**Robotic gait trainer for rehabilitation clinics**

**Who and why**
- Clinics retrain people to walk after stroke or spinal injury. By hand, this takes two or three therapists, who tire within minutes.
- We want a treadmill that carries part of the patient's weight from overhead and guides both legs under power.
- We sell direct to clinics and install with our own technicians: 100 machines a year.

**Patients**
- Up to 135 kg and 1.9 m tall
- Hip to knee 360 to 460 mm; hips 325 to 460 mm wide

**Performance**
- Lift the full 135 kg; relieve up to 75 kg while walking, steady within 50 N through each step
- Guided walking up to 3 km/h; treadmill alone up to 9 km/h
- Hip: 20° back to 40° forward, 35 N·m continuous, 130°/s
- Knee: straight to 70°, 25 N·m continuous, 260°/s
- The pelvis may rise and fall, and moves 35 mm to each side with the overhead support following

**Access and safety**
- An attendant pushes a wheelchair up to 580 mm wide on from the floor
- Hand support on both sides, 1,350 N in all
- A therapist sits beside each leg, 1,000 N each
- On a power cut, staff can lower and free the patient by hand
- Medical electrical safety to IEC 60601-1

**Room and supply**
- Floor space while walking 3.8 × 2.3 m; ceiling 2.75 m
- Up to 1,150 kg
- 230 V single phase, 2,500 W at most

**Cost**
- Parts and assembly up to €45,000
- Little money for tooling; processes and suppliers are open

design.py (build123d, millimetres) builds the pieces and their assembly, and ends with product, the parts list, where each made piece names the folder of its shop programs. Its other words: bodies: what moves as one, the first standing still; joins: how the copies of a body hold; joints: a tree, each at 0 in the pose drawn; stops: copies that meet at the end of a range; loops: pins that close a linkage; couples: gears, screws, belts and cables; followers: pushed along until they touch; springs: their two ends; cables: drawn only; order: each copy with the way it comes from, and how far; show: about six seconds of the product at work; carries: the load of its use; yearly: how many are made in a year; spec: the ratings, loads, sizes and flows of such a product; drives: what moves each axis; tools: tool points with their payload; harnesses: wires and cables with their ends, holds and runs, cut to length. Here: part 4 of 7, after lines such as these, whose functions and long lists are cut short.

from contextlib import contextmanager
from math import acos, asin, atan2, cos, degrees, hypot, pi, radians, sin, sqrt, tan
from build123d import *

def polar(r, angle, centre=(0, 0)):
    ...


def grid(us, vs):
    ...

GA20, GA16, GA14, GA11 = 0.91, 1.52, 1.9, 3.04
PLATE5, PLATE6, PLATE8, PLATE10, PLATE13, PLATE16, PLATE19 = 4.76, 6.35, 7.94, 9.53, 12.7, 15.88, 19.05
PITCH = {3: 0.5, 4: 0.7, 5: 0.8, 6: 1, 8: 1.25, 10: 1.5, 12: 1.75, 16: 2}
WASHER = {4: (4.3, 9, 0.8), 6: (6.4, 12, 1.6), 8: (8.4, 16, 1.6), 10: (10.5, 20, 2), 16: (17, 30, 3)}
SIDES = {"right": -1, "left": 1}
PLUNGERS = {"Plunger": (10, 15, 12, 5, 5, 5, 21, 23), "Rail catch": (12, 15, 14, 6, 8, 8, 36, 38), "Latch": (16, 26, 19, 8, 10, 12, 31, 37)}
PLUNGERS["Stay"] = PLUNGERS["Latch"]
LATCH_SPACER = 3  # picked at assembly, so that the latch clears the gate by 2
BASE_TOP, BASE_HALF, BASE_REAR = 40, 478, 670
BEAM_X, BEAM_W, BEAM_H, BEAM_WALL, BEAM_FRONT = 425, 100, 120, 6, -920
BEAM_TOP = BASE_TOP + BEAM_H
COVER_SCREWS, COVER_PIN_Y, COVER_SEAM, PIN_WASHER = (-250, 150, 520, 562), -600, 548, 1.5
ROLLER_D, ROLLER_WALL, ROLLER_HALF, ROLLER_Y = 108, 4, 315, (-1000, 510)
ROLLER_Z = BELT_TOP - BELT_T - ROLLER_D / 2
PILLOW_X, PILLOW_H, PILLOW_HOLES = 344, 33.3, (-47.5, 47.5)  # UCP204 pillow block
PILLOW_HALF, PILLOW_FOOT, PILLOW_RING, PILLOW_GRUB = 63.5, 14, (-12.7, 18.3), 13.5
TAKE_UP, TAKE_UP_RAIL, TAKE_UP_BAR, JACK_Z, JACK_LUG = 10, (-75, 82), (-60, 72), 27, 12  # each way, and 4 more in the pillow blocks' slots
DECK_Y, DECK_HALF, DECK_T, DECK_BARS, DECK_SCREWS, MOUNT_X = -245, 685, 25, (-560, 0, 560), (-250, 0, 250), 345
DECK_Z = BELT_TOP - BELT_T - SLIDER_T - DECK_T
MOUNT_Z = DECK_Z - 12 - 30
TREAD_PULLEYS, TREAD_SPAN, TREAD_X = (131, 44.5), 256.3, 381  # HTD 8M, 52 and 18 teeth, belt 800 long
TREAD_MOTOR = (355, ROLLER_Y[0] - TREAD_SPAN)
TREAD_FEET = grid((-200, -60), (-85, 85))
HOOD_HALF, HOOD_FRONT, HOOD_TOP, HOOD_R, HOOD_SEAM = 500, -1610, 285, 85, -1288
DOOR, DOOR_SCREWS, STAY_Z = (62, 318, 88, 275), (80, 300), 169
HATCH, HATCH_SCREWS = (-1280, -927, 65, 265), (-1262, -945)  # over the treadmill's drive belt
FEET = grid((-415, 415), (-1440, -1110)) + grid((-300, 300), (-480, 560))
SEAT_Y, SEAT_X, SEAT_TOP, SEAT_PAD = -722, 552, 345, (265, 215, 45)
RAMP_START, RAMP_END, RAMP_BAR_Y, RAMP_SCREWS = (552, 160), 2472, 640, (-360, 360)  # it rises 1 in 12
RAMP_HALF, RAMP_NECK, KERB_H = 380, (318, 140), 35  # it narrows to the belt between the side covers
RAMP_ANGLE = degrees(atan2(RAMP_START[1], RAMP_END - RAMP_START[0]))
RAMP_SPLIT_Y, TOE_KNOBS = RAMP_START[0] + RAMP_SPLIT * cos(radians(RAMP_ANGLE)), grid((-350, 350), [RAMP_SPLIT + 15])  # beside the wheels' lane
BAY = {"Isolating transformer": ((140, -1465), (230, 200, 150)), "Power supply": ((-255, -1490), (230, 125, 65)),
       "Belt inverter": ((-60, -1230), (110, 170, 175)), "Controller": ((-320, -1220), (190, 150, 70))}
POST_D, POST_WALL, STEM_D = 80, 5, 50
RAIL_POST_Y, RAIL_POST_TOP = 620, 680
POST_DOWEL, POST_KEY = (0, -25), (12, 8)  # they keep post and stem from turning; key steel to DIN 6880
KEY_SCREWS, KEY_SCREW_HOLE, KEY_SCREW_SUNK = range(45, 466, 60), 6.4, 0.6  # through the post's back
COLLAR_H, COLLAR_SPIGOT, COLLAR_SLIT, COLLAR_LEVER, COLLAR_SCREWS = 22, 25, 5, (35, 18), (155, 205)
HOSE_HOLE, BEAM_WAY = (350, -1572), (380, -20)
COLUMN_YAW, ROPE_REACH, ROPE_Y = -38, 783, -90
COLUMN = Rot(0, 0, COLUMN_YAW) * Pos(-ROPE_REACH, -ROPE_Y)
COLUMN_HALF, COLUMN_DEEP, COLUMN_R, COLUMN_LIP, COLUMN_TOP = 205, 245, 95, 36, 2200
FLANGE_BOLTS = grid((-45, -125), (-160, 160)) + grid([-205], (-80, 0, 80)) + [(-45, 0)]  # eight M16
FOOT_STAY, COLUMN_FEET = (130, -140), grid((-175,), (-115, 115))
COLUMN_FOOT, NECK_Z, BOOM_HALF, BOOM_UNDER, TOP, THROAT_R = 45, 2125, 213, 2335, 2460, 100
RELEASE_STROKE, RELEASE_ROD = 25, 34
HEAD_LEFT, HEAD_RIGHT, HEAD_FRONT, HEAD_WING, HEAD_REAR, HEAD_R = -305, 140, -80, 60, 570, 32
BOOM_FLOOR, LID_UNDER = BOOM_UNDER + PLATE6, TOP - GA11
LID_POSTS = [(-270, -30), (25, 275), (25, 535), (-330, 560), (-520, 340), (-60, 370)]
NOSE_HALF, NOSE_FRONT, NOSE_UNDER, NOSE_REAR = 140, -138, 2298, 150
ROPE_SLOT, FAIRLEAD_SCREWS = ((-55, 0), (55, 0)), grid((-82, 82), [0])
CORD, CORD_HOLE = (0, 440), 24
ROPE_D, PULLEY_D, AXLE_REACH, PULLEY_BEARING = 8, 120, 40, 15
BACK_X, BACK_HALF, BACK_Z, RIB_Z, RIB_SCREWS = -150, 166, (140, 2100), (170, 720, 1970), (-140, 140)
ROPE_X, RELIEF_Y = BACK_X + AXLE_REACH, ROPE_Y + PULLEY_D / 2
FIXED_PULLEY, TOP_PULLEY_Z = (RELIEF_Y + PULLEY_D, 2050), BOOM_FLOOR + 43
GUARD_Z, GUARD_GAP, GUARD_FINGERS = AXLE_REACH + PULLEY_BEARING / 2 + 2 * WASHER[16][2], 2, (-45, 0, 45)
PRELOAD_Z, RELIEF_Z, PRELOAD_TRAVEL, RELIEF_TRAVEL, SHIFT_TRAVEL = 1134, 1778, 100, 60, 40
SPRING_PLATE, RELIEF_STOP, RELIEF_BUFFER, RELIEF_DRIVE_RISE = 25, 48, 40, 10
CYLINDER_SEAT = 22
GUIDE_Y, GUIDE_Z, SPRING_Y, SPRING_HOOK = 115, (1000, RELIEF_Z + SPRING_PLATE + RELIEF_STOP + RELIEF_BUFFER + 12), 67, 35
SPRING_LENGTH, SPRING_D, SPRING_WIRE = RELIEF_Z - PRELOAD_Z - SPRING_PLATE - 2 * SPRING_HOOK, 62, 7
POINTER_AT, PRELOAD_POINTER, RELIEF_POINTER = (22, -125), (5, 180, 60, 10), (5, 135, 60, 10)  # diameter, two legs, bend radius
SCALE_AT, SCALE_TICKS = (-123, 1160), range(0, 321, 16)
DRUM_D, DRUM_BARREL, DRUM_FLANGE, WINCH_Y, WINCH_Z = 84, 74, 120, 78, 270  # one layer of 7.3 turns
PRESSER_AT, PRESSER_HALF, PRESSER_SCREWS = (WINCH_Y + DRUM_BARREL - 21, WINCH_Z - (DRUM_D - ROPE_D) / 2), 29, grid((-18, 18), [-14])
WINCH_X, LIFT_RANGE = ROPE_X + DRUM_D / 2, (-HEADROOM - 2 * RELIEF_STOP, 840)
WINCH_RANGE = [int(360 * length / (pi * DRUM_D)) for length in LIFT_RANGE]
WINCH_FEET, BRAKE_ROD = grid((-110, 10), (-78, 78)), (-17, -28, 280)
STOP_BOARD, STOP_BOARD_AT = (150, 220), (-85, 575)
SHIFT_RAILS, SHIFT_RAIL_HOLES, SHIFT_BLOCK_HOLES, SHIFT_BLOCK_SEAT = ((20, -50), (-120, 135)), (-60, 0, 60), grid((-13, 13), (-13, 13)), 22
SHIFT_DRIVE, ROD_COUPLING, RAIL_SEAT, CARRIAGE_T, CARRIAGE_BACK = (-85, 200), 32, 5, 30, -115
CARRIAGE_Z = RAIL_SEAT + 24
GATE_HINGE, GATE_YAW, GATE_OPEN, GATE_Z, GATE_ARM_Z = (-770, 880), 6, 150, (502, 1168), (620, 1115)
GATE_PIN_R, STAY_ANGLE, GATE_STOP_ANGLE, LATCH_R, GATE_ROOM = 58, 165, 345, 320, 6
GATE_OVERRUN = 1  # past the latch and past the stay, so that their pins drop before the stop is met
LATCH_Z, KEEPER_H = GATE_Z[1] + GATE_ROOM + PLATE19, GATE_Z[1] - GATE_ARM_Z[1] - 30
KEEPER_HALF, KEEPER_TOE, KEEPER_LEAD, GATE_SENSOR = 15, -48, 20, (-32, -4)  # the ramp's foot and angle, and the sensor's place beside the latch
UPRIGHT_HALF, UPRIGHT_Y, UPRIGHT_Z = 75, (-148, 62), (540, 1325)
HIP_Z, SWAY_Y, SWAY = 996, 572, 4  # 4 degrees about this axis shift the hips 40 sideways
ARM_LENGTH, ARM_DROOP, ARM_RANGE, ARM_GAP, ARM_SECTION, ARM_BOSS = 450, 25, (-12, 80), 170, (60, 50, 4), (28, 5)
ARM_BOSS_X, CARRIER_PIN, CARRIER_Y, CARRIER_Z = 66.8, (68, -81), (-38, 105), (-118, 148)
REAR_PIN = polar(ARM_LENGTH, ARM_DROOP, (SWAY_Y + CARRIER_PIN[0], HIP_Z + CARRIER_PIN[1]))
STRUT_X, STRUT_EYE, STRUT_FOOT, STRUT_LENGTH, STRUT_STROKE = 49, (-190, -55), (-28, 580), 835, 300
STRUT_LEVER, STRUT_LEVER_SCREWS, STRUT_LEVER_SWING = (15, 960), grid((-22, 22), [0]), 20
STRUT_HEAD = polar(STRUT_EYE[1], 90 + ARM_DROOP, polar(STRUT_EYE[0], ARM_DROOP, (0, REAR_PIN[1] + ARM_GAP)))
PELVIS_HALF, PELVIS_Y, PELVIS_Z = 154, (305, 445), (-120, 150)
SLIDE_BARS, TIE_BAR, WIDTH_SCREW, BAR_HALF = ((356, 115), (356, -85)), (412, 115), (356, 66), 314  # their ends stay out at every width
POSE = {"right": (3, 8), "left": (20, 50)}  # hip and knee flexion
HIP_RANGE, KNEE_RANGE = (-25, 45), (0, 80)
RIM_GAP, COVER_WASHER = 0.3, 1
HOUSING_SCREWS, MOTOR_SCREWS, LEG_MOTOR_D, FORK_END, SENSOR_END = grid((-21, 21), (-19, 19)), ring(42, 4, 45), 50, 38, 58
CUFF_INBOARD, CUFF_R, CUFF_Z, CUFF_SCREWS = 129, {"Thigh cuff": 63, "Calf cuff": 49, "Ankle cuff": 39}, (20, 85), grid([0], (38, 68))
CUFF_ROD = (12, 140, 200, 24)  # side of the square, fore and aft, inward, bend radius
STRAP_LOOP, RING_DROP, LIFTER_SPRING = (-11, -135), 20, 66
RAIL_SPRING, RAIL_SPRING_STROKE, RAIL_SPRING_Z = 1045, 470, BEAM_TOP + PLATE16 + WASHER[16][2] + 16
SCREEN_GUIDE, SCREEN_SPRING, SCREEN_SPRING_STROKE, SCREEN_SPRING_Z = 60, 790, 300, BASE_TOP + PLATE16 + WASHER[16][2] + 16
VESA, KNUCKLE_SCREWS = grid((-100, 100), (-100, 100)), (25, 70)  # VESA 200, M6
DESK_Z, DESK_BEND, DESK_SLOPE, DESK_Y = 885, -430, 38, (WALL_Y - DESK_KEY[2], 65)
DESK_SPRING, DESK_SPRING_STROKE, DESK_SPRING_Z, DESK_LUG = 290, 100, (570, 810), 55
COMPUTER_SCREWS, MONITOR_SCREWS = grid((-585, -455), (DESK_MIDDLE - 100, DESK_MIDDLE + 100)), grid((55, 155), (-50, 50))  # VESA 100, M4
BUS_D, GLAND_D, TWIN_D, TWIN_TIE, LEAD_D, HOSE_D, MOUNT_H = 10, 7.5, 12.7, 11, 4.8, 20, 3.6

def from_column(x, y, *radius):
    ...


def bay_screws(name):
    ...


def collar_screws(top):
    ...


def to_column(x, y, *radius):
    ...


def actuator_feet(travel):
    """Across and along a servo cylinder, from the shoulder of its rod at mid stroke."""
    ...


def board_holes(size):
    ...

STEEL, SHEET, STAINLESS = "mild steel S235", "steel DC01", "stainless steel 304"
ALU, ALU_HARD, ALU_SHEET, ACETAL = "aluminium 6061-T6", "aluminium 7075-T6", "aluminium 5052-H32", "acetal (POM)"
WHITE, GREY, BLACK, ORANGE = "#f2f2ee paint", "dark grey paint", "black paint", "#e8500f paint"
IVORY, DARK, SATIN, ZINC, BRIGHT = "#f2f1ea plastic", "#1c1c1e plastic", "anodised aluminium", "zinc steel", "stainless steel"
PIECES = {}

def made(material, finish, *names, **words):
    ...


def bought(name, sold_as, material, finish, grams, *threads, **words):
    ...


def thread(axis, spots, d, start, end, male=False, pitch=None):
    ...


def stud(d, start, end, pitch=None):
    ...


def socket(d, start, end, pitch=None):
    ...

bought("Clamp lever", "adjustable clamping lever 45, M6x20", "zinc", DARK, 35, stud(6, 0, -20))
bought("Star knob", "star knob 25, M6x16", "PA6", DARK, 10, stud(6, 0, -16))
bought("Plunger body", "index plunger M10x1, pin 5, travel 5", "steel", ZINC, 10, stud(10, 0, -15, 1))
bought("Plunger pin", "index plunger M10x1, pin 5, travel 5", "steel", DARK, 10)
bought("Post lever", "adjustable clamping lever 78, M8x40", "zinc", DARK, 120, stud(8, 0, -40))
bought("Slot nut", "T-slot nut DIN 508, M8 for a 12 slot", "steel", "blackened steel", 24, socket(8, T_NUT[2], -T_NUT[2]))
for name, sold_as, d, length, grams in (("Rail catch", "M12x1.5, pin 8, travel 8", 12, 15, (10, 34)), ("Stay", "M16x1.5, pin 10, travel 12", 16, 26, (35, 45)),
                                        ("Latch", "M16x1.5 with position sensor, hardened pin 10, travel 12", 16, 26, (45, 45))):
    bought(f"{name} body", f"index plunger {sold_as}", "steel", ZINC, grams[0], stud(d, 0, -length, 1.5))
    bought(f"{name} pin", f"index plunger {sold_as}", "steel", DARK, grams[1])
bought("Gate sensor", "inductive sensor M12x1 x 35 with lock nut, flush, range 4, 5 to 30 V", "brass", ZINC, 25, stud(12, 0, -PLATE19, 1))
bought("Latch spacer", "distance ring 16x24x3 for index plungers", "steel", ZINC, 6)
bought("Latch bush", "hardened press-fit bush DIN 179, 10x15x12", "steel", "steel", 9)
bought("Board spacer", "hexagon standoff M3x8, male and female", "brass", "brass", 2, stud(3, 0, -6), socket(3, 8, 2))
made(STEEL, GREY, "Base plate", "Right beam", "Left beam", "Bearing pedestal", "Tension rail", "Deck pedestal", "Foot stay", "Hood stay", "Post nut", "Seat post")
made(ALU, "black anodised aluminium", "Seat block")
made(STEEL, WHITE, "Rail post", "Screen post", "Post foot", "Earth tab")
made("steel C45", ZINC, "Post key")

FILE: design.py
made(STEEL, ZINC, "Roller tube", "Roller journal", "Drive journal", "Deck bar", "Tension bar", "Jack lug")
made("plywood", "plywood", "Deck")
made("phenolic laminate", DARK, "Slider sheet")
made(SHEET, WHITE, "Left side cover", "Right side cover", "Left end cover", "Right end cover", "Foot cover")
made(SHEET, WHITE, "Hood front", "Right hood side", "Left hood side", "Hood top", "Hood corner", "Hood gusset", "Service door", "Side hatch")
made(STEEL, WHITE, "Hood rib", "Hood lug", "Hood foot")
made(STAINLESS, BRIGHT, "Cover pin", threads=stud(6, -2, -11))
made(ALU, SATIN, "Post ring")
made(ACETAL, DARK, "Button bezel")
made(ACETAL, IVORY, "Knee shutter")
made(STEEL, ORANGE, "Seat bracket", "Seat gusset")
made("foam", DARK, "Seat pad")
made(ALU_SHEET, WHITE, "Ramp plate", "Ramp rib", "Ramp kerb", "Ramp bar", "Ramp ledge", "Ramp toe", "Ramp toe rib", "Ramp toe kerb")
made("rubber", "black rubber", "Ramp mat", "Ramp toe mat")
bought("Pin washer", "EPDM washer 6.4x34x1.5", "rubber", "black rubber", 1.6)
bought("Levelling foot", "levelling foot 60, M16 stem, 15 kN", "steel", DARK, 180, stud(16, BASE_TOP - PLATE16, BASE_TOP - 1))
bought("Pillow block", "pillow block ball bearing UCP204", "cast iron", GREY, 500)
bought("Pillow insert", "pillow block ball bearing UCP204", "steel", "steel", 160, thread("z", [(PILLOW_GRUB, 0)], 6, 14, 10))
bought("Rubber mount", "rubber buffer 40x30, M8 stud and M8 socket", "rubber", "black rubber", 80, stud(8, 0, -12), socket(8, 30, 20))
bought("Walking belt", "endless treadmill belt 620 x 3346, PVC on polyester, with a lubricated back", "rubber", "#2b2c2a rubber", 6200)
bought("Roller pulley", "timing pulley HTD 8M, 52 teeth, 20 wide", "aluminium", "aluminium", 800)
bought("Belt motor pulley", "timing pulley HTD 8M, 18 teeth, 20 wide", "steel", "steel", 230)
bought("Treadmill drive belt", "timing belt HTD 800-8M-20", "rubber", "black rubber", 90)
BELT_MOTOR = "foot-mounted AC servo motor 230 V 1.5 kW, 1500 rpm, 9.5 N m, with encoder"
bought("Belt motor", BELT_MOTOR, "steel", BLACK, 14000)
bought("Belt motor shaft", BELT_MOTOR, "steel", "steel", 300)
bought("Isolating transformer", "enclosed medical isolating transformer 230 V 2500 VA with breaker and inrush limiter", "steel", GREY, 21000)
bought("Power supply", "modular medical power supply 48 V 1500 W, three outlets of 28 A (42 A for 5 s), 3 A and 3 A", "aluminium", "aluminium", 2400)
bought("Belt inverter", "servo inverter 230 V 1.5 kW with two-channel safe torque off", "ABS", DARK, 2200)
bought("Controller", "fanless real-time computer 48 V 40 W with CAN", "aluminium", "aluminium", 2200)
bought("Push button", "flush push button 22 mm, 48 V 1 A", "stainless steel", BRIGHT, 40, stud(22, 0, -20, 1))
bought("Button nut", "panel nut M22x1", "brass", ZINC, 9, socket(22, 0, 5, 1))
bought("Mains inlet", "snap-in IEC C20 inlet with switch, fuse and filter, 250 V 16 A", "PA6", DARK, 60)

made(STEEL, WHITE, "Column shell", "Column foot", "Column cap", "Column rib", "Column header", "Hinge bracket", "Latch bracket")
made(STEEL, WHITE, "Boom foot", "Boom wall", "Boom floor", "Head cheek", "Head wall", "Boom lid", "Lid tab", "Pulley lug", "Rail pad", "Nose end")
made(SHEET, WHITE, "Nose wrap")
made("ABS", IVORY, "Neck strip", "Relief scale")
made(STAINLESS, BRIGHT, "Preload pointer", "Relief pointer")
made("acrylic", "#e3e8e8 plastic", "Lower panel", "Upper panel", "Boom panel")
made("acrylic", DARK, "Nose window")
made(STEEL, GREY, "Backplate")
made(STEEL, ZINC, "Pulley axle", "Rope guard", "Winch drum")
made("stainless spring steel 301", BRIGHT, "Rope presser")
made(ALU, SATIN, "Lid post", "Guide block", "Spring plate", "Head carriage", "Rope pulley")
made(ALU_HARD, SATIN, "Pulley hanger")
made("hardened shaft steel", "steel", "Guide rod")
made("spring steel", "steel", "Relief spring")
made("FR4", "green plastic", "Stop board")
PIECES["Pulley bearing outer"] = PIECES["Pulley bearing inner"] = {"bought": "BEARING 6205"}
bought("Spring eye", "lifting eye bolt M10x17, 230 kg", "steel", ZINC, 110, stud(10, 0, -17))
bought("Guide bush", "flanged sintered bronze bush 16x22x22", "bronze", "bronze", 30)
bought("Relief buffer", "polyurethane buffer spring 38x40, tight on a 16 rod, 70 Shore A", "TPU", "#d8a020 plastic", 45)
bought("Rod coupling", "floating joint M10 for piston rods, 1 mm and 5 degrees of float, 2500 N", "steel", ZINC, 90, stud(10, 0, 12), socket(10, -ROD_COUPLING, 14 - ROD_COUPLING))
for name, travel, sold_as, grams, threads in (
        ("Preload drive", PRELOAD_TRAVEL, "60 W, self-locking lead screw, 2500 N, 10 mm/s", 3600, []),
        ("Relief drive", RELIEF_TRAVEL, "200 W, ball screw, 800 N, 200 mm/s, spring-applied brake that holds 3000 N", 3300, []),
        ("Shift drive", SHIFT_TRAVEL, "200 W, ball screw with brake, 1100 N, 150 mm/s", 2600, [thread("x", actuator_feet(SHIFT_TRAVEL), 6, -AXLE_REACH, 12 - AXLE_REACH)])):
    sold_as = f"servo linear actuator 48 V {sold_as}, stroke {2 * travel}, with encoder and CAN driver"
    bought(name, sold_as, "aluminium", BLACK, grams, *threads)
    bought(name + " rod", sold_as, "steel", "chrome", 100 + 5 * travel, stud(10, 0, 12))
bought("Rope force sensor", "tension load cell 10 kN, breaking load 30 kN, with amplifier, M10 studs", "stainless steel", BRIGHT, 250, stud(10, 0, -12), stud(10, 30, 42))
WINCH = ("helical worm gear motor 48 V 200 W, 160:1, reversible, 18 rpm, 75 N m, with spring brake and its cable release, lowering resistor, "
         "absolute encoder, geared limit switch and CAN driver")
bought("Winch motor", WINCH, "aluminium", GREY, 8500)
bought("Winch shaft", WINCH, "steel", "steel", 560)
bought("Brake release", WINCH, "steel", "steel", 9)
bought("Fairlead", "hawse fairlead for 8 mm fibre rope, opening 128 x 18", "PA6", DARK, 105, thread("z", FAIRLEAD_SCREWS, 5, 0, 14))
bought("Shift rail", "profile rail size 15 x 160 with block", "steel", "steel", 220)
bought("Shift block", "profile rail size 15 x 160 with block", "steel", "steel", 170, thread("z", SHIFT_BLOCK_HOLES, 4, 24, 17))
bought("Cord balancer", "spring balancer 5 kg, cord 2 m, foot mounted", "steel", GREY, 900)
bought("Cord eyelet", "flanged cord eyelet 6 with flared mouth, for a 24 hole", "PA6", IVORY, 6)

made(STEEL, WHITE, "Gate post", "Gate disc", "Gate arm", "Latch keeper", "Left upright half", "Right upright half", "Upright front", "Strut boss")
made(STEEL, WHITE, "Strut lug", "Lower arm", "Upper arm", "Arm boss", "Carrier", "Carrier end")
made("hardened shaft steel", "steel", "Hinge shaft", "Pivot pin", "Slide bar")
made(ALU, SATIN, "Pelvis side", "Pelvis top", "Pelvis bottom", "Pelvis front", "Pelvis rear", "Bar end plate", "Hip carriage", "Back post", "Back clamp", "Back plate")
made(ALU, SATIN, "Joint spine", "Joint plate", "Shank link", "Shank guide", "Ankle clamp", "Seam strap", "Cuff holder", "Lifter arm", "Lifter crank")
made(ALU_HARD, SATIN, "Hip arm", "Thigh bar", "Shank slider", "Nut housing", "Drive fork")
made(STEEL, ZINC, "Motor plate")
made(STAINLESS, BRIGHT, "Hip guard")
made("brass C360", "brass", "Width nut", threads=socket(16, -15, 15))
made("stainless steel 303", BRIGHT, "Width screw", threads=stud(16, 1, BAR_HALF - PELVIS_HALF - 1))
made("stainless steel 303", BRIGHT, "Cord post", threads=stud(8, -2.65, -12))
made("alloy steel 42CrMo4", "steel", "Joint axle")
made("alloy steel 42CrMo4", ZINC, "Cuff rod")
made(STAINLESS, BRIGHT, "Lifter bar", "Back rod")
made("foam", DARK, "Back pad", "Small pad", *[f"{name} pad" for name in CUFF_R], "Groin pad")
made("ABS", IVORY, "Pelvis cover", "Left thigh cover", "Right thigh cover", "Left hip cover", "Right hip cover")
made(ALU, BLACK, *CUFF_R)
made("fabric", "black fabric", *[f"{name} strap" for name in CUFF_R], "Pelvic strap", "Lifter strap", "Foot sling", flexible=True)
made("FR4", "green plastic", "Leg drive board")
PIECES["Joint bearing outer"] = PIECES["Joint bearing inner"] = {"bought": "BEARING 6003"}
bought("Gate bush", "flanged sintered bronze bush 20x25x15", "bronze", "bronze", 25)
bought("Arm bush", "flanged sintered bronze bush 16x20x20", "bronze", "bronze", 22)
bought("Slide bush", "wrapped PTFE-lined bush 25x28x50", "bronze", "bronze", 45)
bought("Cuff liner", "square plain bearing 12x15x20, self-lubricating", "acetal (POM)", DARK, 2)
bought("End washer", "large washer 6.4x25x2", "steel", ZINC, 7)
GAS_SPRING = f"lockable gas spring 14/28 with eyes and cable release head, stroke {STRUT_STROKE}, length {STRUT_LENGTH}, 1300 N"
bought("Gas spring tube", GAS_SPRING, "steel", BLACK, 850)
bought("Gas spring rod", GAS_SPRING, "steel", "chrome", 600)
for name, grams in (("Release lever base", 35), ("Release lever", 25)):
    bought(name, "latching hand lever for a gas spring's release cable", "PA6", DARK, grams)  # it stays latched open while the patient walks
SWAY_DRIVE = "flat rotary servo actuator 48 V 200 W, strain wave gear 100:1, with encoder and CAN driver"
bought("Sway drive", SWAY_DRIVE, "steel", BLACK, 2300)
bought("Sway drive output", SWAY_DRIVE, "steel", "steel", 1100)
bought("Sway pin", "shoulder screw 20x20, M16", "steel", "blackened steel", 140, stud(16, -20, -42))
bought("Strut screw", "shoulder screw 10x12.5, M8", "steel", "blackened steel", 22, stud(8, -12.5, -25.5))
bought("Handwheel", "disc handwheel 80 with handle, bore 12", "bakelite", DARK, 130)
bought("Long spacer", "hexagon standoff M4x60, male and female", "brass", ZINC, 20, stud(4, 0, -8), socket(4, 60, 48))
bought("Cover spacer", "hexagon standoff M4x9, male and female", "brass", ZINC, 3, stud(4, 0, -6), socket(4, 9, 2))
bought("Hip cover spacer", "hexagon standoff M4x12, male and female", "brass", ZINC, 4, stud(4, 0, -6), socket(4, 12, 2))
bought("Strap sleeve", "round spacer 6.4x15x12", "aluminium", "aluminium", 5)
bought("Hole plug", "snap-in hole plug 16", "PA6", IVORY, 1.5)
bought("Trunnion bush", "flanged PTFE-lined steel bush 10x12x7", "steel", "bronze", 3)
bought("Cover washer", "EPDM washer 4x9x1", "rubber", "black rubber", 0.1)
bought("Trunnion pin", "hardened and ground dowel pin 10 m6 x 20, 60 HRC", "bearing steel 100Cr6", "steel", 12)
bought("Fork pin", "hardened and ground pivot pin 10 m6 x 26 with two ring grooves, 60 HRC", "bearing steel 100Cr6", "steel", 15)
bought("Needle bearing", "drawn cup needle bearing HK1010", "steel", "steel", 4)
bought("Joint potentiometer", "conductive plastic potentiometer 5 k, flat, shaft 6", "PA6", DARK, 10)
bought("Potentiometer shaft", "conductive plastic potentiometer 5 k, flat, shaft 6", "steel", "steel", 5)
for name, grams in (("Nut bearing outer", 50), ("Nut bearing inner", 36)):
    bought(name, "angular contact ball bearing pair 7905 DB, 25x42x18", "steel", "steel", grams)
bought("Ball nut", "ball screw 12 x 5 with driven nut and stop collar, 6 kN", "steel", "steel", 150, stud(25, -46, -53, 1.5))
bought("Ball screw", "ball screw 12 x 5 with driven nut and stop collar, 6 kN", "steel", "steel", 125, stud(8, SENSOR_END, SENSOR_END - 10))
bought("Shaft nut", "slotted lock nut KM5, M25x1.5", "steel", "steel", 28, socket(25, 0, 7, 1.5))
for hand in SIDES:
    bought(f"{hand.title()} hip bellows", f"disc bellows 26 x 48, 10 to 115 long, with flange and cuff 24, for the {hand} hip", "rubber CR", "black rubber", 12)
bought("Nut pulley", "timing pulley HTD 5M, 27 teeth, 9 wide", "aluminium", "aluminium", 38)
bought("Leg motor pulley", "timing pulley HTD 5M, 18 teeth, 9 wide, without flanges", "aluminium", "aluminium", 20)
bought("Leg belt", "timing belt HTD 225-5M-9", "rubber", "black rubber", 8)
LEG_MOTOR = "coreless DC servo motor 48 V 200 W, 50 x 108, 5680 rpm, 0.405 N m, peak 2.2 N m, with encoder and suppression capacitor"
bought("Leg motor", LEG_MOTOR, "steel", BLACK, 880, thread("z", MOTOR_SCREWS, 4, 0, 8))
bought("Leg motor rotor", LEG_MOTOR, "steel", "steel", 250)
bought("Drive force sensor", "in-line load cell 5 kN with amplifier, M8", "stainless steel", BRIGHT, 60, stud(8, FORK_END, FORK_END - 10), socket(8, SENSOR_END, SENSOR_END - 12))
bought("Strap ring", "split D-ring 25, spring wire 1.6", "stainless steel", BRIGHT, 1.4)
bought("Lifter spring", f"extension spring 16 x 1.5 x {LIFTER_SPRING + 2} with eyes", "stainless steel", BRIGHT, 18)
bought("Ladder lock", "ladder lock buckle 25", "acetal (POM)", DARK, 5)

made(ALU, SATIN, "Post collar", "Stem guide", "Screen guide")
made(STAINLESS, "chrome", "Rail stem", "Stem plug", "Stem cap", "Index plate", "Screen stem", "Screen crank")
made(ALU, WHITE, "Rail head", "Screen knuckle")
made("alloy steel 42CrMo4", BLACK, "Handrail")
made(STEEL, BLACK, "Spreader bar")
made(STAINLESS, BRIGHT, "Strap pin")
made(STEEL, WHITE, "Screen yoke", "Desk cheek", "Desk shelf", "Desk beam", "Desk lug", "Column lug")
made(STEEL, ZINC, "Desk slide")
made("brass C360", "brass", "Desk key")
made("ABS", IVORY, "Screen cover")
# The load straps are cut to length from 38 mm polyester webbing of 20 kN. The vest is the middle one of its sizes
made("fabric", "black fabric", "Hanger strap", "Hanger sleeve", "Harness riser", "Harness vest", "Groin strap", "Anchor strap", "Buckle tab", flexible=True)
bought("Lever boss", "round spacer 8.4x22x15", "aluminium", SATIN, 13)
bought("Rail plug", "tube plug 35", "ABS", DARK, 7)
for name, stroke, length, newtons, grams in (("Rail", RAIL_SPRING_STROKE, RAIL_SPRING, 120, (520, 370)), ("Screen", SCREEN_SPRING_STROKE, SCREEN_SPRING, 160, (360, 240)),
                                             ("Desk", DESK_SPRING_STROKE, DESK_SPRING, 160, (170, 120))):
    sold_as = f"gas spring 10/22 with M8 stud and foot, stroke {stroke}, length {length}, {newtons} N"
    bought(f"{name} spring tube", sold_as, "steel", BLACK, grams[0], stud(8, 0, 9))
    bought(f"{name} spring rod", sold_as, "steel", "chrome", grams[1])
bought("Spreader plug", "ribbed tube plug 70x50", "HDPE", DARK, 20)
STOP_STATION = "emergency stop station, two NC contacts, 48 V 3 A, with clamp for a 35 tube"
bought("Emergency stop box", STOP_STATION, "ABS", DARK, 220, socket(22, 55, 30, 1))
bought("Emergency stop button", STOP_STATION, "ABS", "#d8202a plastic", 30, stud(22, 0, -25, 1))
DESK_STATION = "emergency stop station, two NC contacts, 48 V 3 A, with reset button"
bought("Desk stop box", DESK_STATION, "ABS", IVORY, 190, thread("z", [(-22, 0)], 22, 40, 15, pitch=1))
bought("Desk stop button", DESK_STATION, "ABS", "#d8202a plastic", 30, stud(22, 0, -25, 1))
bought("Patient screen", "LCD monitor 37 inch, 48 V 70 W, VESA 200", "ABS", DARK, 7000, thread("y", VESA, 6, 0, 10))
bought("Screen spacer", "hexagon standoff M6x40, male and female", "steel", ZINC, 26, stud(6, 0, -14), socket(6, 40, 22))
bought("Therapist computer", "medical box computer 48 V 90 W", "steel", DARK, 3500, thread("z", COMPUTER_SCREWS, 4, 0, -9))
bought("Keyboard", "compact wireless keyboard", "ABS", "#c9cfd6 plastic", 300)
bought("Touch screen", "touch monitor 12 inch, USB-C, 10 W, VESA 100", "ABS", "#cfccc0 plastic", 1400, thread("z", MONITOR_SCREWS, 4, 0, 9))
bought("Hand control", "six-button hand control with CAN, 48 V", "ABS", IVORY, 180)
bought("Holding magnet", "neodymium pot magnet 32x4", "magnet", ZINC, 24)
PULL_KNOB = f"pull knob 36 for a Bowden cable, with M12x1.5 guide, stroke {RELEASE_STROKE}"
bought("Ball knob", PULL_KNOB, "bakelite", DARK, 50)
bought("Knob guide", PULL_KNOB, "steel", ZINC, 25, stud(12, 0, -8, 1.5))
bought("Rope bolt", "shoulder screw 12x50, M10", "steel", "blackened steel", 68, stud(10, -50, -66))
bought("Link spacer", "round spacer 12.2x20x13.5", "PA6", DARK, 3)
bought("Rope link", "welded oval link 6 x 44, grade 8, 1100 kg", "steel", ZINC, 22)
bought("Snap hook", "webbing snap hook 8 x 104, 22 kN", "steel", "chrome", 100)
bought("Vest buckle", "side release buckle 38", "acetal (POM)", DARK, 22)
bought("Riser adjuster", "webbing adjuster 38, 15 kN", "steel", "chrome", 60)
bought("Groin buckle", "adjustable quick-release harness buckle 38, 15 kN", "steel", "chrome", 80)

bought("Small tie mount", "bonded cable tie mount 16 x 16", "PA6", DARK, 0.5)
bought("Tie mount", "bonded cable tie mount 28 x 28", "PA6", IVORY, 1.2)
bought("Post strap", "pipe clip with cable tie saddle, for 80", "PA6", IVORY, 3)
bought("Motor strap", "pipe clip with cable tie saddle, for 50, heat stabilised", "PA6", DARK, 2)
bought("Small gland", "cable gland M12x1.5 for 3 to 6.5", "PA6", "#c9cfd6 plastic", 4, stud(12, 0, -8, 1.5))
bought("Cable gland", "cable gland M16x1.5 for 5 to 10", "PA6", DARK, 7, stud(16, 0, -8, 1.5))
bought("Bus gland", "cable gland M16x1.5 for 7 to 11", "PA6", DARK, 7, stud(16, 0, -8, 1.5))
bought("Twin gland", "cable gland M20x1.5 for up to 14, with insert for two cables of 5.2 and 7.5", "PA6", DARK, 10, stud(20, 0, -8, 1.5))
bought("Beam grommet", "rubber grommet 42 for a 50 hole in a 6 wall", "rubber", "black rubber", 10)
bought("Hose grommet", "rubber grommet 23 for a 32 hole", "rubber", "black rubber", 4)
bought("Earth lock washer", "serrated lock washer DIN 6798 A 5.3", "spring steel", ZINC, 0.3)

# ---- Fitting: each copy is placed, given its body, and listed in the order of assembly ----
PLACES, BODIES, JOINS, JOINTS, STOPS, LOOPS, COUPLES, DRIVES, SPRINGS = {}, {"frame": []}, [], [], [], [], [], [], []
ORDER = [[]]
WAYS = {"+x": (1, 0, 0), "-x": (-1, 0, 0), "+y": (0, 1, 0), "-y": (0, -1, 0), "+z": (0, 0, 1), "-z": (0, 0, -1)}
TURNS = {"+x": (0, 90, 0), "-x": (0, -90, 0), "+y": (-90, 0, 0), "-y": (90, 0, 0), "+z": (0, 0, 0), "-z": (180, 0, 0)}
OUT = {1: "+x", -1: "-x"}
STANDARD = {"ISO4762": "Cap screw", "ISO7380": "Button screw", "ISO4026": "Set screw", "ISO2338": "Dowel", "ISO7089": "Washer", "WOOD": "Wood screw",
            "ISO4032": "Nut", "ISO7040": "Lock nut", "DIN6799": "Retaining clip", "ISO10642": "Countersunk screw", "ROD": "Stud"}


def at(x=0, y=0, z=0, way="+z", spin=0):
    """A place whose z points that way."""
    return Pos(x, y, z) * Rot(*TURNS[way]) * Rot(0, 0, spin)


def copies(name, piece):
    return [place * piece for place in PLACES[name]]


class Link:
    """A body and a frame on it."""

    def __init__(self, body, frame=Location()):
        self.body, self.frame = body, frame
        BODIES.setdefault(body, [])

    def sub(self, place=Location(), body=None):
        return Link(body or self.body, self.frame * place)

    def point(self, x=0, y=0, z=0):
        return [round(v, 4) for v in (self.frame * Pos(x, y, z)).position]

    def way(self, way):
        return [round(v, 6) for v in ((self.frame * Pos(*WAYS.get(way, way))).position - self.frame.position).normalized()]

    def route(self, way, travel, then):
        """The way in, told from its end: one straight move, and then further ones (way, length)."""
        moves = [(way, travel), *((self.way(onward), length) for onward, length in then)]
        return {"path": [[round(v * length, 4) for v in move] for move, length in moves]} if then else {"from": way, "travel": travel}

    def put(self, name, place=Location(), way=None, travel=60, then=(), **joins):
        """Fits a copy. It comes along its own z unless a way is given; joins name what it is welded, pressed or glued to."""
        PLACES.setdefault(name, []).append(self.frame * place)
        copy = f"{name}-{len(PLACES[name])}"
        BODIES[self.body].append(copy)
        ORDER[-1].append({"put": [copy], **self.route(self.way(way) if way else self.sub(place).way("+z"), travel, then)})
        for kind, others in joins.items():
            JOINS.extend([copy, other, kind] for other in ([others] if isinstance(others, str) else others))
        return copy

    def fix(self, standard, *places, clear=2, white=False, **words):
        """Fits a standard part at each place. White screws have their heads coated like the covers."""
        norm, size = standard.split()
        name = f"{'White screw' if white else STANDARD[norm]} {size}"
        PIECES[name] = {"bought": standard, **({"finish": WHITE} if white else {})}
        return [self.put(name, place, travel=float(size.partition("x")[2] or 3) + clear, **words) for place in places]

    def bolt(self, standard, *places, **words):
        """Fits a screw on its washer at each place."""
        d = int(standard.split("M")[1].split("x")[0])
        self.fix(f"ISO7089 M{d}", *places, **words)
        return self.fix(standard, *[place * Pos(0, 0, WASHER[d][2]) for place in places], **words)

    @contextmanager
    def group(self, name, way, travel, then=()):
        """What is fitted inside is built aside, and comes in as one."""
        ORDER.append([])
        yield
        steps = ORDER.pop()
        ORDER[-1] += [{"group": name, "steps": steps}, {"put": ["@" + name], **self.route(self.way(way), travel, then)}]

    def joint(self, name, kind, on, axis, origin=(0, 0, 0), **words):
        JOINTS.append({"name": name, "type": kind, "on": on.body, "moves": self.body, "at": self.point(*origin), "axis": self.way(axis), **words})
        return name


@contextmanager
def unit():
    """The parts of one bought unit go in together."""
    ORDER.append([])
    yield
    steps = ORDER.pop()
    ORDER[-1].append({**steps[0], "put": [step["put"][0] for step in steps]})


def in_place(how):
    """The last copy is laid, hooked or wound where it sits."""
    ORDER[-1][-1] = {"put": ORDER[-1][-1]["put"], "in_place": how}


def stop(joint, value, *between):
    STOPS.append({"joint": joint, "at": value, "between": list(between)})


def drive(joint, by, rated, peak, speed, brake=False):
    DRIVES.append({"joint": joint, "by": list(by), "rated": rated, "peak": peak, "speed": speed, "brake": brake})


def fit_plunger(link, place, name, kind="Plunger", lifted=0):
    """An index plunger, which is pulled before its setting is changed."""
    knob, (_, length, _, _, _, travel, *_) = link.sub(place, name), PLUNGERS[kind]
    with unit():
        case, pin = link.put(f"{kind} body", place, travel=length + travel + 5), knob.put(f"{kind} pin", at(z=lifted))
    knob.joint(name, "slide", link, "+z", range=[-lifted, travel - lifted], holds_by=[case, pin])  # by its own spring
    return pin


def screw_cover(link, places, then=()):
    """Rubber washers take up the scatter of a formed wall."""
    for place in places:
        link.put("Cover washer", place, travel=20, then=then)
        link.fix("ISO7380 M4x8", place * Pos(0, 0, COVER_WASHER), clear=12, then=then)


def fit_board(link, name, spots):
    for spot in spots:
        link.put("Board spacer", at(*spot), travel=10)
    board = link.put(name, at(z=8), travel=20)
    link.fix("ISO4762 M3x6", *[at(*spot, 9.6) for spot in spots])
    return board


# ---- Wiring: ends, holds and harnesses ----
HARNESSES = []


def plug(link, on, by, spot, out, **words):
    """An end on a bought unit; its place and its ways are in the link's frame."""
    ways = {key: link.way(words[key]) for key in ("row", "exit") if key in words}
    return {"on": on, "by": by, "at": link.point(*spot), "out": link.way(out), **words, **ways}


def header(board, ref, **words):
    return {"board": board, "ref": ref, "keyed": "label", **words}


def tie(link, on, spot, along):
    return {"tie": on, "at": link.point(*spot), "along": link.way(along)}


def mount(link, on, spot, face, along, d, name="Tie mount", travel=10, then=()):
    """Bonds a tie mount to a face, and ties a bundle of that diameter to it."""
    seat = link.sub(Plane(spot, x_dir=WAYS.get(along, along), z_dir=WAYS[face]).location)
    return tie(seat, seat.put(name, travel=travel, then=then, glue=on), (0, 0, MOUNT_H + d / 2), "+x")


def strap(link, name, on, tube_d, d):
    copy = link.put(name, clamp=on)
    in_place("opened")
    return tie(link, copy, (0, -(tube_d + d) / 2 - MOUNT_H, 0), "+z")


def gland(link, name, spot, face, then=()):
    seat = link.sub(at(*spot, face))
    return {"by": link.put(name, at(*spot, face), travel=15, then=then), "at": seat.point(z=5), "along": seat.way("+z")}


def led(link, *spots):
    return [link.point(*spot) for spot in spots]


def cable(kind, start, end, *cores, **words):
    """Its cores (net, colour, amps) join like pins."""
    return {"kind": kind, "from": start, "to": end, "cores": [[net, str(k), str(k), *rest] for k, (net, *rest) in enumerate(cores, 1)], **words}


def bus(start, end, rail, amps, kind="4x0.5 screened robot cable", size="", **words):
    """48 V, on cores of their own size if one is given, and a twisted pair for CAN."""
    return cable(kind, start, end, (rail, f"red {size}".strip(), amps), ("GND", f"black {size}".strip(), amps), ("CANH", "white", 0.1), ("CANL", "blue", 0.1), **words)


def harness(name, stations, runs, cables=(), wires=(), after=None):
    """It is laid after the copy named, or else after the one that was fitted last."""
    ends = {key: s for key, s in stations.items() if "out" in s or "board" in s or s.get("by") in ("strip", "splice")}
    HARNESSES.append({"name": name, "after": after or ORDER[0][-1]["put"][0], "ends": ends, "holds": {key: s for key, s in stations.items() if key not in ends},
                      "runs": runs, "cables": list(cables), "wires": list(wires)})

# Base: the welded frame
base = Link("frame")
column, seat_posts = base.sub(COLUMN), {}
with base.group("base frame", "+z", 100):
    plate = base.put("Base plate", at(z=BASE_TOP))
    for hand, side in SIDES.items():
        base.put("Bearing pedestal", at(side * PILLOW_X, ROLLER_Y[0], BASE_TOP), weld=plate)
        base.put("Tension rail", at(side * PILLOW_X, ROLLER_Y[1], BASE_TOP + 20), weld=plate)
        for y in DECK_BARS:
            base.put("Deck pedestal", at(side * MOUNT_X, DECK_Y + y, BASE_TOP), weld=plate)
        seat_posts[hand] = base.put("Seat post", at(side * SEAT_X, SEAT_Y, spin=90 - 90 * side), OUT[side], weld=plate)
        beam = base.put(f"{hand.title()} beam", at(side * BEAM_X, 0, BASE_TOP + BEAM_H / 2), weld=plate)
        base.put("Post nut", at(side * BEAM_X, RAIL_POST_Y, BEAM_TOP - BEAM_WALL), "+y", 100, weld=beam)
    column.put("Foot stay", at(*FOOT_STAY, BASE_TOP), weld=plate)
    for place in [at(x, HOOD_FRONT + GA14, BASE_TOP) for x in DOOR_SCREWS] + [at(HOOD_HALF - GA14, y, BASE_TOP, spin=90) for y in HATCH_SCREWS]:
        base.put("Hood stay", place, weld=plate)
    for spot in FEET + [from_column(*spot) for spot in COLUMN_FEET]:
        base.put("Levelling foot", at(*spot), "-z", 30)

base.put("Beam grommet", at(-BEAM_X - BEAM_W / 2, BEAM_WAY[0], BASE_TOP + BEAM_H / 2 + BEAM_WAY[1], "-x"), snap="Right beam-1")

# Treadmill: deck and rollers are slipped into the belt, and lowered together
for x, y in grid((-MOUNT_X, MOUNT_X), DECK_BARS):
    base.put("Rubber mount", at(x, DECK_Y + y, MOUNT_Z))
for x in (-PILLOW_X, PILLOW_X):
    base.put("Tension bar", at(x, ROLLER_Y[1], BASE_TOP + JACK_Z), "+y", 150)
rollers = [base.sub(at(0, y, ROLLER_Z), name) for y, name in zip(ROLLER_Y, ("front roller", "rear roller"))]
with base.group("running deck", "+z", 900):
    base.put("Slider sheet", at(0, DECK_Y, DECK_Z + DECK_T), glue=base.put("Deck", at(0, DECK_Y, DECK_Z)))
    for y in DECK_BARS:
        base.put("Deck bar", at(0, DECK_Y + y, DECK_Z, "-z"))
        base.fix("WOOD 5x30", *[at(x, DECK_Y + y, DECK_Z - 12, "-z") for x in DECK_SCREWS])
    base.put("Walking belt", at(0, ROLLER_Y[1], ROLLER_Z, "+x"), travel=700)
    for roller, journal in zip(rollers, ("Drive journal", "Roller journal")):
        with roller.group(roller.body, "+x", 720):
            tube = roller.put("Roller tube", at(way="+x"))
            for side, name in ((1, journal), (-1, "Roller journal")):
                roller.put(name, at(side * ROLLER_HALF, way=OUT[side]), weld=tube)
        for side in (1, -1):
            with unit():
                roller.sub(body="frame").put("Pillow block", at(side * PILLOW_X), OUT[side], 80)
                roller.put("Pillow insert", at(side * PILLOW_X, spin=90 - 90 * side))
            roller.fix("ISO4026 M6x6", at(side * (PILLOW_X + PILLOW_GRUB), 0, 16))
base.fix("ISO4762 M8x20", *[at(x, DECK_Y + y, DECK_Z) for x, y in grid((-MOUNT_X, MOUNT_X), DECK_BARS)])
base.bolt("ISO4762 M10x35", *[at(x, y + dy, ROLLER_Z - PILLOW_H + PILLOW_FOOT) for x, y in grid((-PILLOW_X, PILLOW_X), ROLLER_Y) for dy in PILLOW_HOLES])
for x in (-PILLOW_X, PILLOW_X):
    jack = base.sub(at(x, ROLLER_Y[1], BASE_TOP + JACK_Z))
    jack.fix("ROD M8x60", at(0, TAKE_UP_BAR[1] + 49, 0, "+y"))  # with thread locker
    jack.put("Jack lug", at(0, TAKE_UP_RAIL[1], -JACK_Z), "+y")
    jack.fix("ISO7089 M8", at(0, TAKE_UP_RAIL[1] + JACK_LUG, 0, "+y"), clear=30)
    jack.fix("ISO7040 M8", at(0, TAKE_UP_RAIL[1] + JACK_LUG + WASHER[8][2], 0, "+y"), clear=30)
belt_rotor = base.sub(at(*TREAD_MOTOR, ROLLER_Z), "belt rotor")
with unit():
    base.put("Belt motor", belt_rotor.frame, travel=200)
    belt_rotor.put("Belt motor shaft", at(way="+x"))
base.bolt("ISO4762 M8x25", *[at(TREAD_MOTOR[0] + x, TREAD_MOTOR[1] + y, BASE_TOP + 10) for x, y in TREAD_FEET])
belt_rotor.put("Belt motor pulley", at(TREAD_X - TREAD_MOTOR[0], way="+x"), travel=35, glue="Belt motor shaft-1")  # on a flat, with retaining compound
rollers[0].put("Roller pulley", at(TREAD_X, way="+x"), travel=35, glue="Drive journal-1")
base.put("Treadmill drive belt", at(TREAD_X, ROLLER_Y[0], ROLLER_Z, "+x"))
in_place("wound")
for link, name in zip((*rollers, belt_rotor), ("belt", "rear roller", "belt rotor")):
    link.joint(name, "hinge", base, "-x")
COUPLES.append({"follows": "rear roller", "drive": "belt", "between": ["Roller tube-2", "Roller tube-1"], "belt": "Walking belt-1"})
COUPLES.append({"follows": "belt rotor", "drive": "belt", "between": ["Belt motor pulley-1", "Roller pulley-1"], "belt": "Treadmill drive belt-1"})
drive("belt", ("Belt motor-1", "Belt motor shaft-1"), 26, 60, 3000)
for name, (middle, _) in BAY.items():
    base.put(name, at(*middle, BASE_TOP), travel=200)
    base.fix("ISO4762 M5x12", *[at(middle[0] + x, middle[1] + y, BASE_TOP + 2) for x, y in bay_screws(name)])

# Column: the welded shell, bolted to the base
corner = (COLUMN_R - COLUMN_DEEP, COLUMN_R - COLUMN_HALF)
lug_turn = 180 + degrees(asin((corner[1] - DESK_Y[0] - DESK_LUG) / (COLUMN_R + DESK_LUG)))
spring_lug = column.sub(at(*polar(COLUMN_R, lug_turn, corner), spin=lug_turn))
with column.group("column", "-x", 150):
    shell = column.put("Column shell")
    for z in RIB_Z:
        column.put("Column rib", at(z=z), "+z", COLUMN_TOP, weld=shell)
    column.put("Column foot", at(z=BASE_TOP), "-z", weld=shell)
    column.put("Column cap", at(z=COLUMN_TOP - PLATE16), weld=shell)
    column.put("Column header", at(z=NECK_Z), "+x", weld=shell)
    column_lug = spring_lug.put("Column lug", at(z=DESK_SPRING_Z[0] + 3 - PLATE10), "+x", weld=shell)
    for name, z in (("Hinge bracket", GATE_Z[0] - 3 - PLATE19), ("Latch bracket", GATE_Z[1] + GATE_ROOM)):
        column.put(name, at(*to_column(*GATE_HINGE), z), "-x", weld=shell)
for x, y in FLANGE_BOLTS:
    column.bolt("ISO4762 M16x35", at(x, y, BASE_TOP + PLATE16), clear=25, then=[((-80 - x, -y, 0), hypot(80 + x, y)), ("+z", 300), ("+x", 300)])

def fit_pulley(link, name, guard=None, way="-x"):
    """A rope pulley on its stub axle, which stands on z = 0. Its guard is turned by that angle, to the middle of the rope's wrap."""
    wheel = link.sub(at(z=AXLE_REACH), name)
    with link.group(name, way, 150):
        sheave = wheel.put("Rope pulley")
        with unit():
            wheel.put("Pulley bearing outer", at(z=-PULLEY_BEARING / 2), glue=sheave)  # retaining compound
            inner = link.put("Pulley bearing inner", at(z=AXLE_REACH - PULLEY_BEARING / 2))
        link.put("Pulley axle", way="-z", press=inner)
    if guard is None:
        link.bolt("ISO4762 M16x70", at(z=AXLE_REACH + PULLEY_BEARING / 2))
    else:
        link.fix("ISO7089 M16", *[at(z=GUARD_Z - k * WASHER[16][2]) for k in (2, 1)])
        link.put("Rope guard", at(z=GUARD_Z, spin=guard), travel=35)
        link.fix("ISO4762 M16x80", at(z=GUARD_Z + GA11))
    wheel.joint(name, "hinge", link, "+z")


def fit_cylinder(link, carriage, name, joint, travel, wall=0, locking=False, rise=0, top=None):
    """A servo cylinder whose rod is screwed, with thread locker, into the carriage that it moves. It is bolted on from the front, or through a wall."""
    with unit():
        pair = link.put(name, at(z=rise), "-z", 15, [("+x", 170)]), link.sub(body=carriage.body).put(name + " rod")
    if wall:
        link.fix("ISO7380 M6x16", *[at(-AXLE_REACH - wall, y, z + rise, "-x") for y, z in actuator_feet(travel)])
    else:
        link.fix("ISO4762 M6x70", *[at(CYLINDER_SEAT, y, z + rise, "+x") for y, z in actuator_feet(travel)])
    span = [rise - travel, top or rise + travel]
    link.sub(body=carriage.body).joint(joint, "slide", link, "+z", range=span, **({"holds_by": pair} if locking else {}))
    for end in span[:1] if top else span:
        stop(joint, end, *pair)
    return pair


# Relief unit and winch, built on their backplate
preload = column.sub(at(ROPE_X, RELIEF_Y, PRELOAD_Z), "preload plate")
relief = column.sub(at(ROPE_X, RELIEF_Y, RELIEF_Z), "relief carriage")
drum = column.sub(at(WINCH_X, WINCH_Y, WINCH_Z), "drum")
brake_rod = drum.sub(at(*BRAKE_ROD), "brake release")
with column.group("relief unit", "+z", 22, then=[("+x", 182), ("+z", 400)]):
    column.put("Post nut", at(BACK_X - PLATE8, *FIXED_PULLEY, "+x"), "-x", weld=column.put("Backplate", at(BACK_X)))
    with column.group("spring carriage", "+x", 100):
        for link, way, z in ((preload, "+z", SPRING_PLATE), (relief, "-z", 0)):
            with link.group(link.body, "+x", 80):
                spring_plate = link.put("Spring plate")
                for y in (-1, 1):
                    link.put("Guide bush", at(0, y * GUIDE_Y, z, way), press=spring_plate)
                    link.put("Spring eye", at(0, y * SPRING_Y, z, way))
        relief.put("Rope force sensor", at(z=SPRING_PLATE))  # thread locker on both studs
        relief.put("Pulley hanger", at(z=SPRING_PLATE + 30))
        fit_pulley(relief.sub(at(AXLE_REACH, 0, SPRING_PLATE + 120, "-x", 180)), "moving pulley", guard=0)
        for y in (RELIEF_Y - GUIDE_Y, RELIEF_Y + GUIDE_Y):
            column.put("Guide rod", at(ROPE_X, y, GUIDE_Z[0]), travel=890)
            column.put("Guide block", at(ROPE_X, y, GUIDE_Z[0]), "-z")
            buffer = column.put("Relief buffer", at(ROPE_X, y, GUIDE_Z[1] - 12))
            column.put("Guide block", at(ROPE_X, y, GUIDE_Z[1], "-z"), "+z", glue=buffer)
    column.fix("ISO4762 M5x60", *[at(ROPE_X + 14, RELIEF_Y + y + dy, z, "+x") for y, z in grid((-GUIDE_Y, GUIDE_Y), GUIDE_Z) for dy in (-13.5, 13.5)])
    with column.group("winch", "+x", 150):
        with unit():
            drum.sub(body="frame").put("Winch motor")
            drum.put("Winch shaft", at(way="+y"))
            brake_rod.put("Brake release")
        drum.put("Winch drum", at(0, 5, 0, "+y"), travel=100)
        drum.fix("ISO2338 8x70", at(-35, 15, 0, "+x"), press="Winch drum-1")
    column.fix("ISO4762 M8x20", *[at(BACK_X + 12, WINCH_Y + y, WINCH_Z + z, "+x") for y, z in WINCH_FEET])
    presser = column.sub(at(BACK_X, *PRESSER_AT))
    presser.put("Rope presser", way="-z", travel=30, then=[("+x", 170)])
    presser.fix("ISO7380 M5x10", *[at(GA20, *spot, "+x") for spot in PRESSER_SCREWS])
    stop_board = column.sub(at(BACK_X, *STOP_BOARD_AT, "+x", 90))
    fit_board(stop_board, "Stop board", board_holes(STOP_BOARD))
column.fix("ISO4762 M8x20", *[at(BACK_X, y, z, "+x") for y, z in grid(RIB_SCREWS, RIB_Z)], clear=160)
# Fixed pulley, drives and springs go in, and come out, through the column's front. Without power the relief drive's brake holds the carriage, and so the patient
fit_pulley(column.sub(at(BACK_X, *FIXED_PULLEY, "+x")), "fixed pulley", guard=180, way="+z")
drive("spring preload", fit_cylinder(preload.sub(body="frame"), preload, "Preload drive", "spring preload", PRELOAD_TRAVEL, locking=True), 2500, 3000, 10, True)
drive("relief", fit_cylinder(relief.sub(body="frame"), relief, "Relief drive", "relief", RELIEF_TRAVEL, rise=RELIEF_DRIVE_RISE, top=RELIEF_STOP), 800, 2000, 200, True)
stop("relief", RELIEF_STOP, spring_plate, buffer)
for y in (-1, 1):
    hook = preload.sub(at(0, y * SPRING_Y, SPRING_PLATE + SPRING_HOOK), "frame")
    SPRINGS.append({"copy": hook.put("Relief spring"), "from": [preload.body, hook.point()], "to": [relief.body, hook.point(z=SPRING_LENGTH)]})
    in_place("hooked")
for k, (link, name, rise) in enumerate(((preload, "Preload pointer", PRELOAD_POINTER[1]), (relief, "Relief pointer", 21 - RELIEF_POINTER[1])), 1):
    up = 1 if rise > 0 else -1
    link.put(name, at(*POINTER_AT, rise, spin=223) * Rot(90 * up, 0, 0), (0, 0, up), SPRING_PLATE + 7, [("+x", 45), ("+y", 60), ("+x", 120)], glue=f"Spring plate-{k}")
column.put("Relief scale", at(SCALE_AT[0], -COLUMN_HALF, SCALE_AT[1]), "-y", glue=shell)
drum.joint("winch", "hinge", column, "+y", range=WINCH_RANGE)
drive("winch", ("Winch motor-1", "Winch shaft-1"), 75, 150, 60, True)

# Boom and head
head = base.sub(at(z=BOOM_FLOOR))
with column.group("boom", "+z", 100):
    wall = column.put("Boom wall", at(z=COLUMN_TOP))
    boom_foot = column.put("Boom foot", at(z=COLUMN_TOP), "-z", weld=wall)
    column.put("Pulley lug", at(ROPE_X + PULLEY_D / 2, ROPE_Y + AXLE_REACH, COLUMN_TOP + PLATE16), weld=boom_foot)
    floor = column.put("Boom floor", at(z=BOOM_UNDER), "-z", weld=wall)
    for spot in SHIFT_RAILS:
        head.put("Rail pad", at(*spot), weld=floor)
    head.put("Head cheek", at(HEAD_LEFT), "-y", weld=[floor, wall])
    head.put("Head wall", weld=[floor, wall])
    with base.group("nose", "-y", 320):
        wrap = base.put("Nose wrap", at(z=BOOM_UNDER))
        for x, way in ((-NOSE_HALF, "-x"), (NOSE_HALF - GA11, "+x")):
            base.put("Nose end", at(x, 0, BOOM_UNDER), way, weld=[wrap, floor])
column.bolt("ISO4762 M16x35", *[at(*spot, COLUMN_TOP + PLATE16) for spot in FLANGE_BOLTS])  # tightened from above, with a 300 extension
base.put("Nose window", at(0, NOSE_FRONT + GA14, BOOM_UNDER + 24), "+y", 80, glue=wrap)
base.put("Fairlead", at(z=NOSE_UNDER + GA14), travel=2, then=[((-1, 1, 0), 54), ("+z", 200)])
base.fix("ISO7380 M5x16", *[at(*spot, NOSE_UNDER, "-z") for spot in FAIRLEAD_SCREWS])
fit_pulley(column.sub(at(ROPE_X + PULLEY_D / 2, ROPE_Y + AXLE_REACH, TOP_PULLEY_Z, "-y", -90)), "boom pulley", guard=-135)
shift = column.sub(at(ROPE_REACH, ROPE_Y, TOP_PULLEY_Z), "head carriage")
for x, y in SHIFT_RAILS:
    head.put("Shift rail", at(x, y, RAIL_SEAT), travel=130)
    head.fix("ISO4762 M4x16", *[at(x + dx, y, RAIL_SEAT + 9.7) for dx in SHIFT_RAIL_HOLES])
    head.sub(body=shift.body).put("Shift block", at(x, y, RAIL_SEAT), "-x", 115)
shift.put("Head carriage", travel=120)
head.sub(body=shift.body).fix("ISO4762 M4x35", *[at(x + dx, y + dy, CARRIAGE_Z + CARRIAGE_T) for (x, y), (dx, dy) in grid(SHIFT_RAILS, SHIFT_BLOCK_HOLES)])
fit_pulley(shift.sub(at(-PULLEY_D / 2, -AXLE_REACH, 0, "+y", 90)), "head pulley")
coupling = head.sub(at(*SHIFT_DRIVE, AXLE_REACH, "+x", 180), shift.body)
coupling.put("Rod coupling", way="-z", travel=15, then=[("+x", 130)])
shift_drive = coupling.sub(at(z=-ROD_COUPLING), "frame")
drive("rope shift", fit_cylinder(shift_drive, shift, "Shift drive", "rope shift", SHIFT_TRAVEL, PLATE6), 1100, 2000, 150, True)
head.put("Cord eyelet", at(*CORD), travel=120, glue=floor)  # epoxy
head.put("Cord balancer", at(*CORD), travel=120)
head.fix("ISO4762 M5x10", *[at(CORD[0] + x, CORD[1] + 45, 4) for x in (-35, 35)])
for spot in LID_POSTS:
    head.put("Lid post", at(*spot), travel=120)
    head.fix("ISO7380 M6x16", at(*spot, -PLATE6, "-z"))


def cap_ends(link, *places):
    washers = []
    for place in places:
        washers.append(link.put("End washer", place, travel=10))
        link.fix("ISO7380 M6x16", place * Pos(0, 0, 2))
    return washers


def fit_pivot(link, y, z):
    pin = link.put("Pivot pin", at(0, y, z, "+x"), travel=160)
    cap_ends(link, *[at(side * UPRIGHT_HALF, y, z, OUT[side]) for side in (-1, 1)])
    return pin


def fit_post(link, name, screw, length, keyed=False):
    """A post, drawn down by one screw through its foot; its key goes on an extension as long as the post."""
    with link.group(f"{name.lower()} at {link.point()[0]:.0f}", "+z", 300):
        tube = link.put(name)
        foot = link.put("Post foot", way="-z", weld=tube)
        if keyed:
            link.fix("ISO2338 10x20", at(*POST_DOWEL, BEAM_WALL + 8.5, "-z"), press=foot)
            link.put("Post key", travel=length)
            link.fix("ISO10642 M6x12", *[at(0, POST_D / 2 - KEY_SCREW_SUNK, z, "+y") for z in KEY_SCREWS])  # with thread locker
    return tube, foot, *link.bolt(screw, at(z=PLATE16), clear=length)


def clamp_collar(post, top):
    """Two screws hold a collar in its post, and a lever closes it."""
    post.fix("ISO7380 M6x12", *collar_screws(top))
    return post.put("Post lever", at(*COLLAR_LEVER, top + COLLAR_H / 2, "+y", 90))


# Ramp, side covers and the handrails' posts
slope = at(0, *RAMP_START) * Rot(-RAMP_ANGLE, 0, 0)
incline = base.sub(slope)
with base.group("ramp", "+y", 40, then=[("+z", 200)]):
    ramp = base.put("Ramp plate", slope)
    ledge = incline.put("Ramp ledge", way="-z", weld=ramp)
    base.put("Ramp bar", at(0, RAMP_BAR_Y, BASE_TOP), "-z", weld=[base.put("Ramp rib", at(x), "-z", weld=[ramp, ledge]) for x in (-300, 0, 300)])
    for side in SIDES.values():
        base.put("Ramp kerb", at(side * (RAMP_HALF + PLATE5 / 2)), OUT[side], weld=ramp)
    base.put("Ramp mat", slope * Pos(0, 0, PLATE5), glue=ramp)
base.bolt("ISO4762 M8x25", *[at(x, RAMP_BAR_Y, BASE_TOP + PLATE8) for x in RAMP_SCREWS], clear=160)
with incline.group("ramp toe", "+z", 100):  # it lifts off the same way
    toe = incline.put("Ramp toe")
    for x in (-300, 0, 300):
        base.put("Ramp toe rib", at(x), "-z", weld=toe)
    for side in SIDES.values():
        base.put("Ramp toe kerb", at(side * (RAMP_HALF + PLATE5 / 2)), OUT[side], weld=toe)
    incline.put("Ramp toe mat", at(z=PLATE5), glue=toe)
for spot in TOE_KNOBS:
    incline.put("Star knob", at(*spot, PLATE5), travel=20)
rail_posts = {}
for hand, side in SIDES.items():
    for name in ("side", "end"):
        cover = base.put(f"{hand.title()} {name} cover", at(side * BEAM_X, 0, BEAM_TOP), travel=200)
    base.fix("ISO7380 M5x10", *[at(side * BEAM_X, y, BEAM_TOP + GA14) for y in COVER_SCREWS], clear=20)
    base.put("Pin washer", at(side * BEAM_X, COVER_PIN_Y, BEAM_TOP + GA14))
    base.put("Cover pin", at(side * BEAM_X, COVER_PIN_Y, BEAM_TOP + GA14 + PIN_WASHER))
    rail_posts[hand] = fit_post(base.sub(at(side * BEAM_X, RAIL_POST_Y, BEAM_TOP)), "Rail post", "ISO4762 M16x45", RAIL_POST_TOP - BEAM_TOP, keyed=True)
    base.put("Post ring", at(side * BEAM_X, RAIL_POST_Y, BEAM_TOP + GA14), travel=540, rests=cover)

# Gate
gate = base.sub(at(*GATE_HINGE, spin=GATE_YAW), "gate")
upright = base.sub(at(0, REAR_PIN[0]), "gate")
with gate.group("gate", "+y", 200):
    post = gate.put("Gate post", at(z=GATE_Z[0] + PLATE16))
    discs = [gate.put("Gate disc", at(z=z), way, weld=post) for z, way in ((GATE_Z[0], "-z"), (GATE_Z[1] - PLATE16, "+z"))]
    inner_half = upright.put("Right upright half", way="+x", weld=[gate.put("Gate arm", at(z=z), "+x", weld=post) for z in GATE_ARM_Z])
    mast = upright.put("Left upright half", way="+x", weld=inner_half)
    upright.put("Strut boss", at(UPRIGHT_HALF - PLATE5, *STRUT_FOOT, "-x"), travel=10, weld=mast)
    upright.put("Upright front", at(0, UPRIGHT_Y[0], UPRIGHT_Z[0]), "-y", weld=[mast, inner_half])
    keeper = gate.put("Latch keeper", at(LATCH_R, 0, GATE_Z[1]), weld="Gate arm-2")
    latch_bush = gate.put("Latch bush", at(LATCH_R, 0, GATE_Z[1]), press=keeper)
    for z, way, gate_disc in zip(GATE_Z, ("-z", "+z"), discs):
        gate.put("Gate bush", at(z=z, way=way), press=gate_disc)
hinge = gate.sub(body="frame")
hinge.put("Hinge shaft", at(z=GATE_Z[0]), travel=730)
cap_ends(hinge, at(z=GATE_Z[0] - 3 - PLATE19, way="-z"), at(z=LATCH_Z))
gate_stop, = hinge.fix("ISO2338 12x30", at(*polar(GATE_PIN_R, GATE_STOP_ANGLE), GATE_Z[1] - 8), press="Latch bracket-1")
latch_seat, stay_seat = hinge.sub(at(LATCH_R, 0, LATCH_Z, spin=-105)), hinge.sub(at(*polar(GATE_PIN_R, STAY_ANGLE), LATCH_Z))
for seat in (latch_seat, stay_seat):
    seat.put("Latch spacer")
latch = fit_plunger(latch_seat, at(z=LATCH_SPACER), "gate latch", "Latch")
stay_pin = fit_plunger(stay_seat, at(z=LATCH_SPACER), "gate stay", "Stay", lifted=10)  # it rides on the disc until the gate is open
gate_sensor = hinge.sub(at(LATCH_R, 0, LATCH_Z) * Pos(*GATE_SENSOR))
gate_sensor.put("Gate sensor", travel=30)
FOLLOWERS = [{"joint": "gate stay", "between": [stay_pin, discs[1]], "toward": -1}]
# The gate opens without power, round a patient who hangs plumb and over both handrails as they are set. The thigh cuffs are pulled out,
# the hips wound wide, the back pad slid home and the legs folded back by hand; then the orthosis is raised on its gas spring
PARKED = {"back pad depth": 53, **{f"{hand} {joint}": value for hand in SIDES for joint, value in (
    ("thigh cuff rod", CUFF_ROD[1]), ("handwheel", 360 * 70 / PITCH[16]), ("hip", HIP_RANGE[0] + 1 - POSE[hand][0]), ("knee", KNEE_RANGE[1] - POSE[hand][1]))}}
swing = [-GATE_OVERRUN, GATE_OPEN + GATE_OVERRUN]
gate.joint("gate", "hinge", base, "+z", range=swing, holds_by=[latch, latch_bush], after={**PARKED, "orthosis lift": ARM_RANGE[1], "gate latch": PLUNGERS["Latch"][5]})
for angle in swing:
    stop("gate", angle, discs[1], gate_stop)

# Parallelogram
arms = [upright.sub(at(z=REAR_PIN[1] + z) * Rot(ARM_DROOP, 0, 0), name) for z, name in ((0, "lower arm"), (ARM_GAP, "upper arm"))]
carrier = base.sub(at(0, SWAY_Y, HIP_Z), "carrier")
strut_lean = Rot(degrees(atan2(STRUT_FOOT[0] - STRUT_HEAD[0], STRUT_HEAD[1] - STRUT_FOOT[1])), 0, 0)
strut_tube, strut_rod = upright.sub(at(STRUT_X, *STRUT_HEAD) * strut_lean, "gas spring tube"), upright.sub(at(STRUT_X, *STRUT_FOOT) * strut_lean, "gas spring rod")
for arm, z, (guide, *way_in) in zip(arms, (0, ARM_GAP), ((arms[0], "-y", 200), (strut_rod, "+z", 800))):
    with guide.group(arm.body, *way_in):
        tube = arm.put(arm.body.capitalize())
        bosses = {y: arm.put("Arm boss", at(0, y, 0, "+x"), travel=110, weld=tube) for y in (0, -ARM_LENGTH)}
        if z:
            arm.put("Strut lug", at(ARM_SECTION[0] / 2), "+x", weld=tube)
        for y, side in grid(bosses, (-1, 1)):
            arm.put("Arm bush", at(side * ARM_BOSS_X, y, 0, OUT[side]), press=bosses[y])
        if z:
            with unit():
                strut = strut_rod.put("Gas spring rod", way="+x"), strut_tube.put("Gas spring tube")
            arm.put("Strut screw", at(ARM_SECTION[0] / 2 + PLATE13 + 12.5, *STRUT_EYE, "+x"))
    fit_pivot(upright, 0, REAR_PIN[1] + z)
upright.put("Strut screw", at(UPRIGHT_HALF - PLATE5 - 27.5, *STRUT_FOOT, "-x"), travel=160)
lever_base = upright.sub(at(UPRIGHT_HALF, *STRUT_LEVER, "+x", -90))
release_lever = lever_base.sub(at(z=22), "release lever")
